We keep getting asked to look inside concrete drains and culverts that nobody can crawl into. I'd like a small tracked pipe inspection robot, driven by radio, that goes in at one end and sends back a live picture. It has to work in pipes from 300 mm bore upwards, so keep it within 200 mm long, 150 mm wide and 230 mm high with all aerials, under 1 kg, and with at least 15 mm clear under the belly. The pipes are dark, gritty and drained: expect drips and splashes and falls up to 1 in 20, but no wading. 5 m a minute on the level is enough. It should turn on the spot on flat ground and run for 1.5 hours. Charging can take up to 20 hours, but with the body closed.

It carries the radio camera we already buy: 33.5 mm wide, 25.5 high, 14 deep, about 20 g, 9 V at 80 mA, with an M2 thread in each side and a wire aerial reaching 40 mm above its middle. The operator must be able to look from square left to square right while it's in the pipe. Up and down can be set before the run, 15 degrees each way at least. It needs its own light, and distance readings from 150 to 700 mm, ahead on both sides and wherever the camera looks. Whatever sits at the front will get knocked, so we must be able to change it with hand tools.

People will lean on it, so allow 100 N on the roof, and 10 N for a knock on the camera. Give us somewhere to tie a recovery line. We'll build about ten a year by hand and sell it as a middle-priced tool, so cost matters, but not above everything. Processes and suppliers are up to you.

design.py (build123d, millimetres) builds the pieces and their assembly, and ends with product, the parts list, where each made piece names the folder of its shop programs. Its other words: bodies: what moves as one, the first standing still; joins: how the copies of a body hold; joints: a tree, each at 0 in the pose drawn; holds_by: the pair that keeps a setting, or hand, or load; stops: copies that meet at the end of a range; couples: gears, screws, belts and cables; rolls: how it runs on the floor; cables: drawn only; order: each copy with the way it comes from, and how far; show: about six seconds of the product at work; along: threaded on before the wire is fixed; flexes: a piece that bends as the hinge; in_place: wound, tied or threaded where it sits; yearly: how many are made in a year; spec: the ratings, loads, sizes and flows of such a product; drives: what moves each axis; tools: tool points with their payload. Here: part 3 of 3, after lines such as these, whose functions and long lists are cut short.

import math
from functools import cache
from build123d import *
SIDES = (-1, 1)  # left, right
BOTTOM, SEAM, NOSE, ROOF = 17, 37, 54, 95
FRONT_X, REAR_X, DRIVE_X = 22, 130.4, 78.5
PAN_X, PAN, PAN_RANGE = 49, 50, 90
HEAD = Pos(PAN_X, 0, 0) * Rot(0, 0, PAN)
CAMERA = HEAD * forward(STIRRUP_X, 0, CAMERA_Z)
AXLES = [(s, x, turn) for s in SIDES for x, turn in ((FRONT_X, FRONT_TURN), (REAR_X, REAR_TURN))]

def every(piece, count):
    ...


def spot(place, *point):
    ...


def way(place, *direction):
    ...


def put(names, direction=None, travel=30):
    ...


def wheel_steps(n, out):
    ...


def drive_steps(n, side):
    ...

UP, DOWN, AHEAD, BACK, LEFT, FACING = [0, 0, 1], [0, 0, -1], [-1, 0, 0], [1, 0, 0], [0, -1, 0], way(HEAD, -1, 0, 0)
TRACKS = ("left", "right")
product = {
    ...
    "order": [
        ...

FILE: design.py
        *(step for n, (side, _, _) in enumerate(AXLES, 1) for step in wheel_steps(n, [0, side, 0])),
        put(["Battery pack-1"], DOWN), {"put": ["Battery strap-1"], "in_place": "threaded"},
        put(["Seam gasket-1"], UP), put(["@upper hull"], UP, 40), put(["Floor gasket-1"], DOWN), put(["@floor"], DOWN, 60), put(every("Hull screw", 4), DOWN),
        *(step for n, side in enumerate(SIDES, 1) for step in drive_steps(n, side)),
        {"put": every("Chain", 2), "in_place": "wound"},  # the end link is bent shut with the axle let off; then it is drawn back and locked
    ],
    "show": [
        {"move": {"camera tilt": 15}, "seconds": 0.6},  # set by hand before the run
        {"light": True, "seconds": 0.3},
        {"move": {"left drive": 720, "right drive": 720, "pan": -PAN}, "seconds": 2, "steady": True},
        {"move": {"pan": -PAN - 80}, "seconds": 0.9},
        {"move": {"pan": 80 - PAN}, "seconds": 1.3},
        {"move": {"left drive": 1200, "right drive": 1200, "pan": -PAN}, "seconds": 1.4, "steady": True},
    ],
    # Loads: a hand leaning on the roof; a knock on the camera, over three times what tips the robot over; the drives at stall.
    "spec": {"grams": 900, "volts": 6, "watts": 6.5, "run_hours": 1.5, "use": "outdoor", "loads": [
        {"on": "Shell-1", "newtons": 100, "way": DOWN, "at": [DRIVE_X, 0, ROOF]},
        {"on": "Camera-1", "newtons": 10, "way": way(HEAD, *BACK), "at": spot(CAMERA, 0, 0, 0)},
        *({"joint": f"{name} drive", "newton_metres": 0.36} for name in TRACKS)]},
}
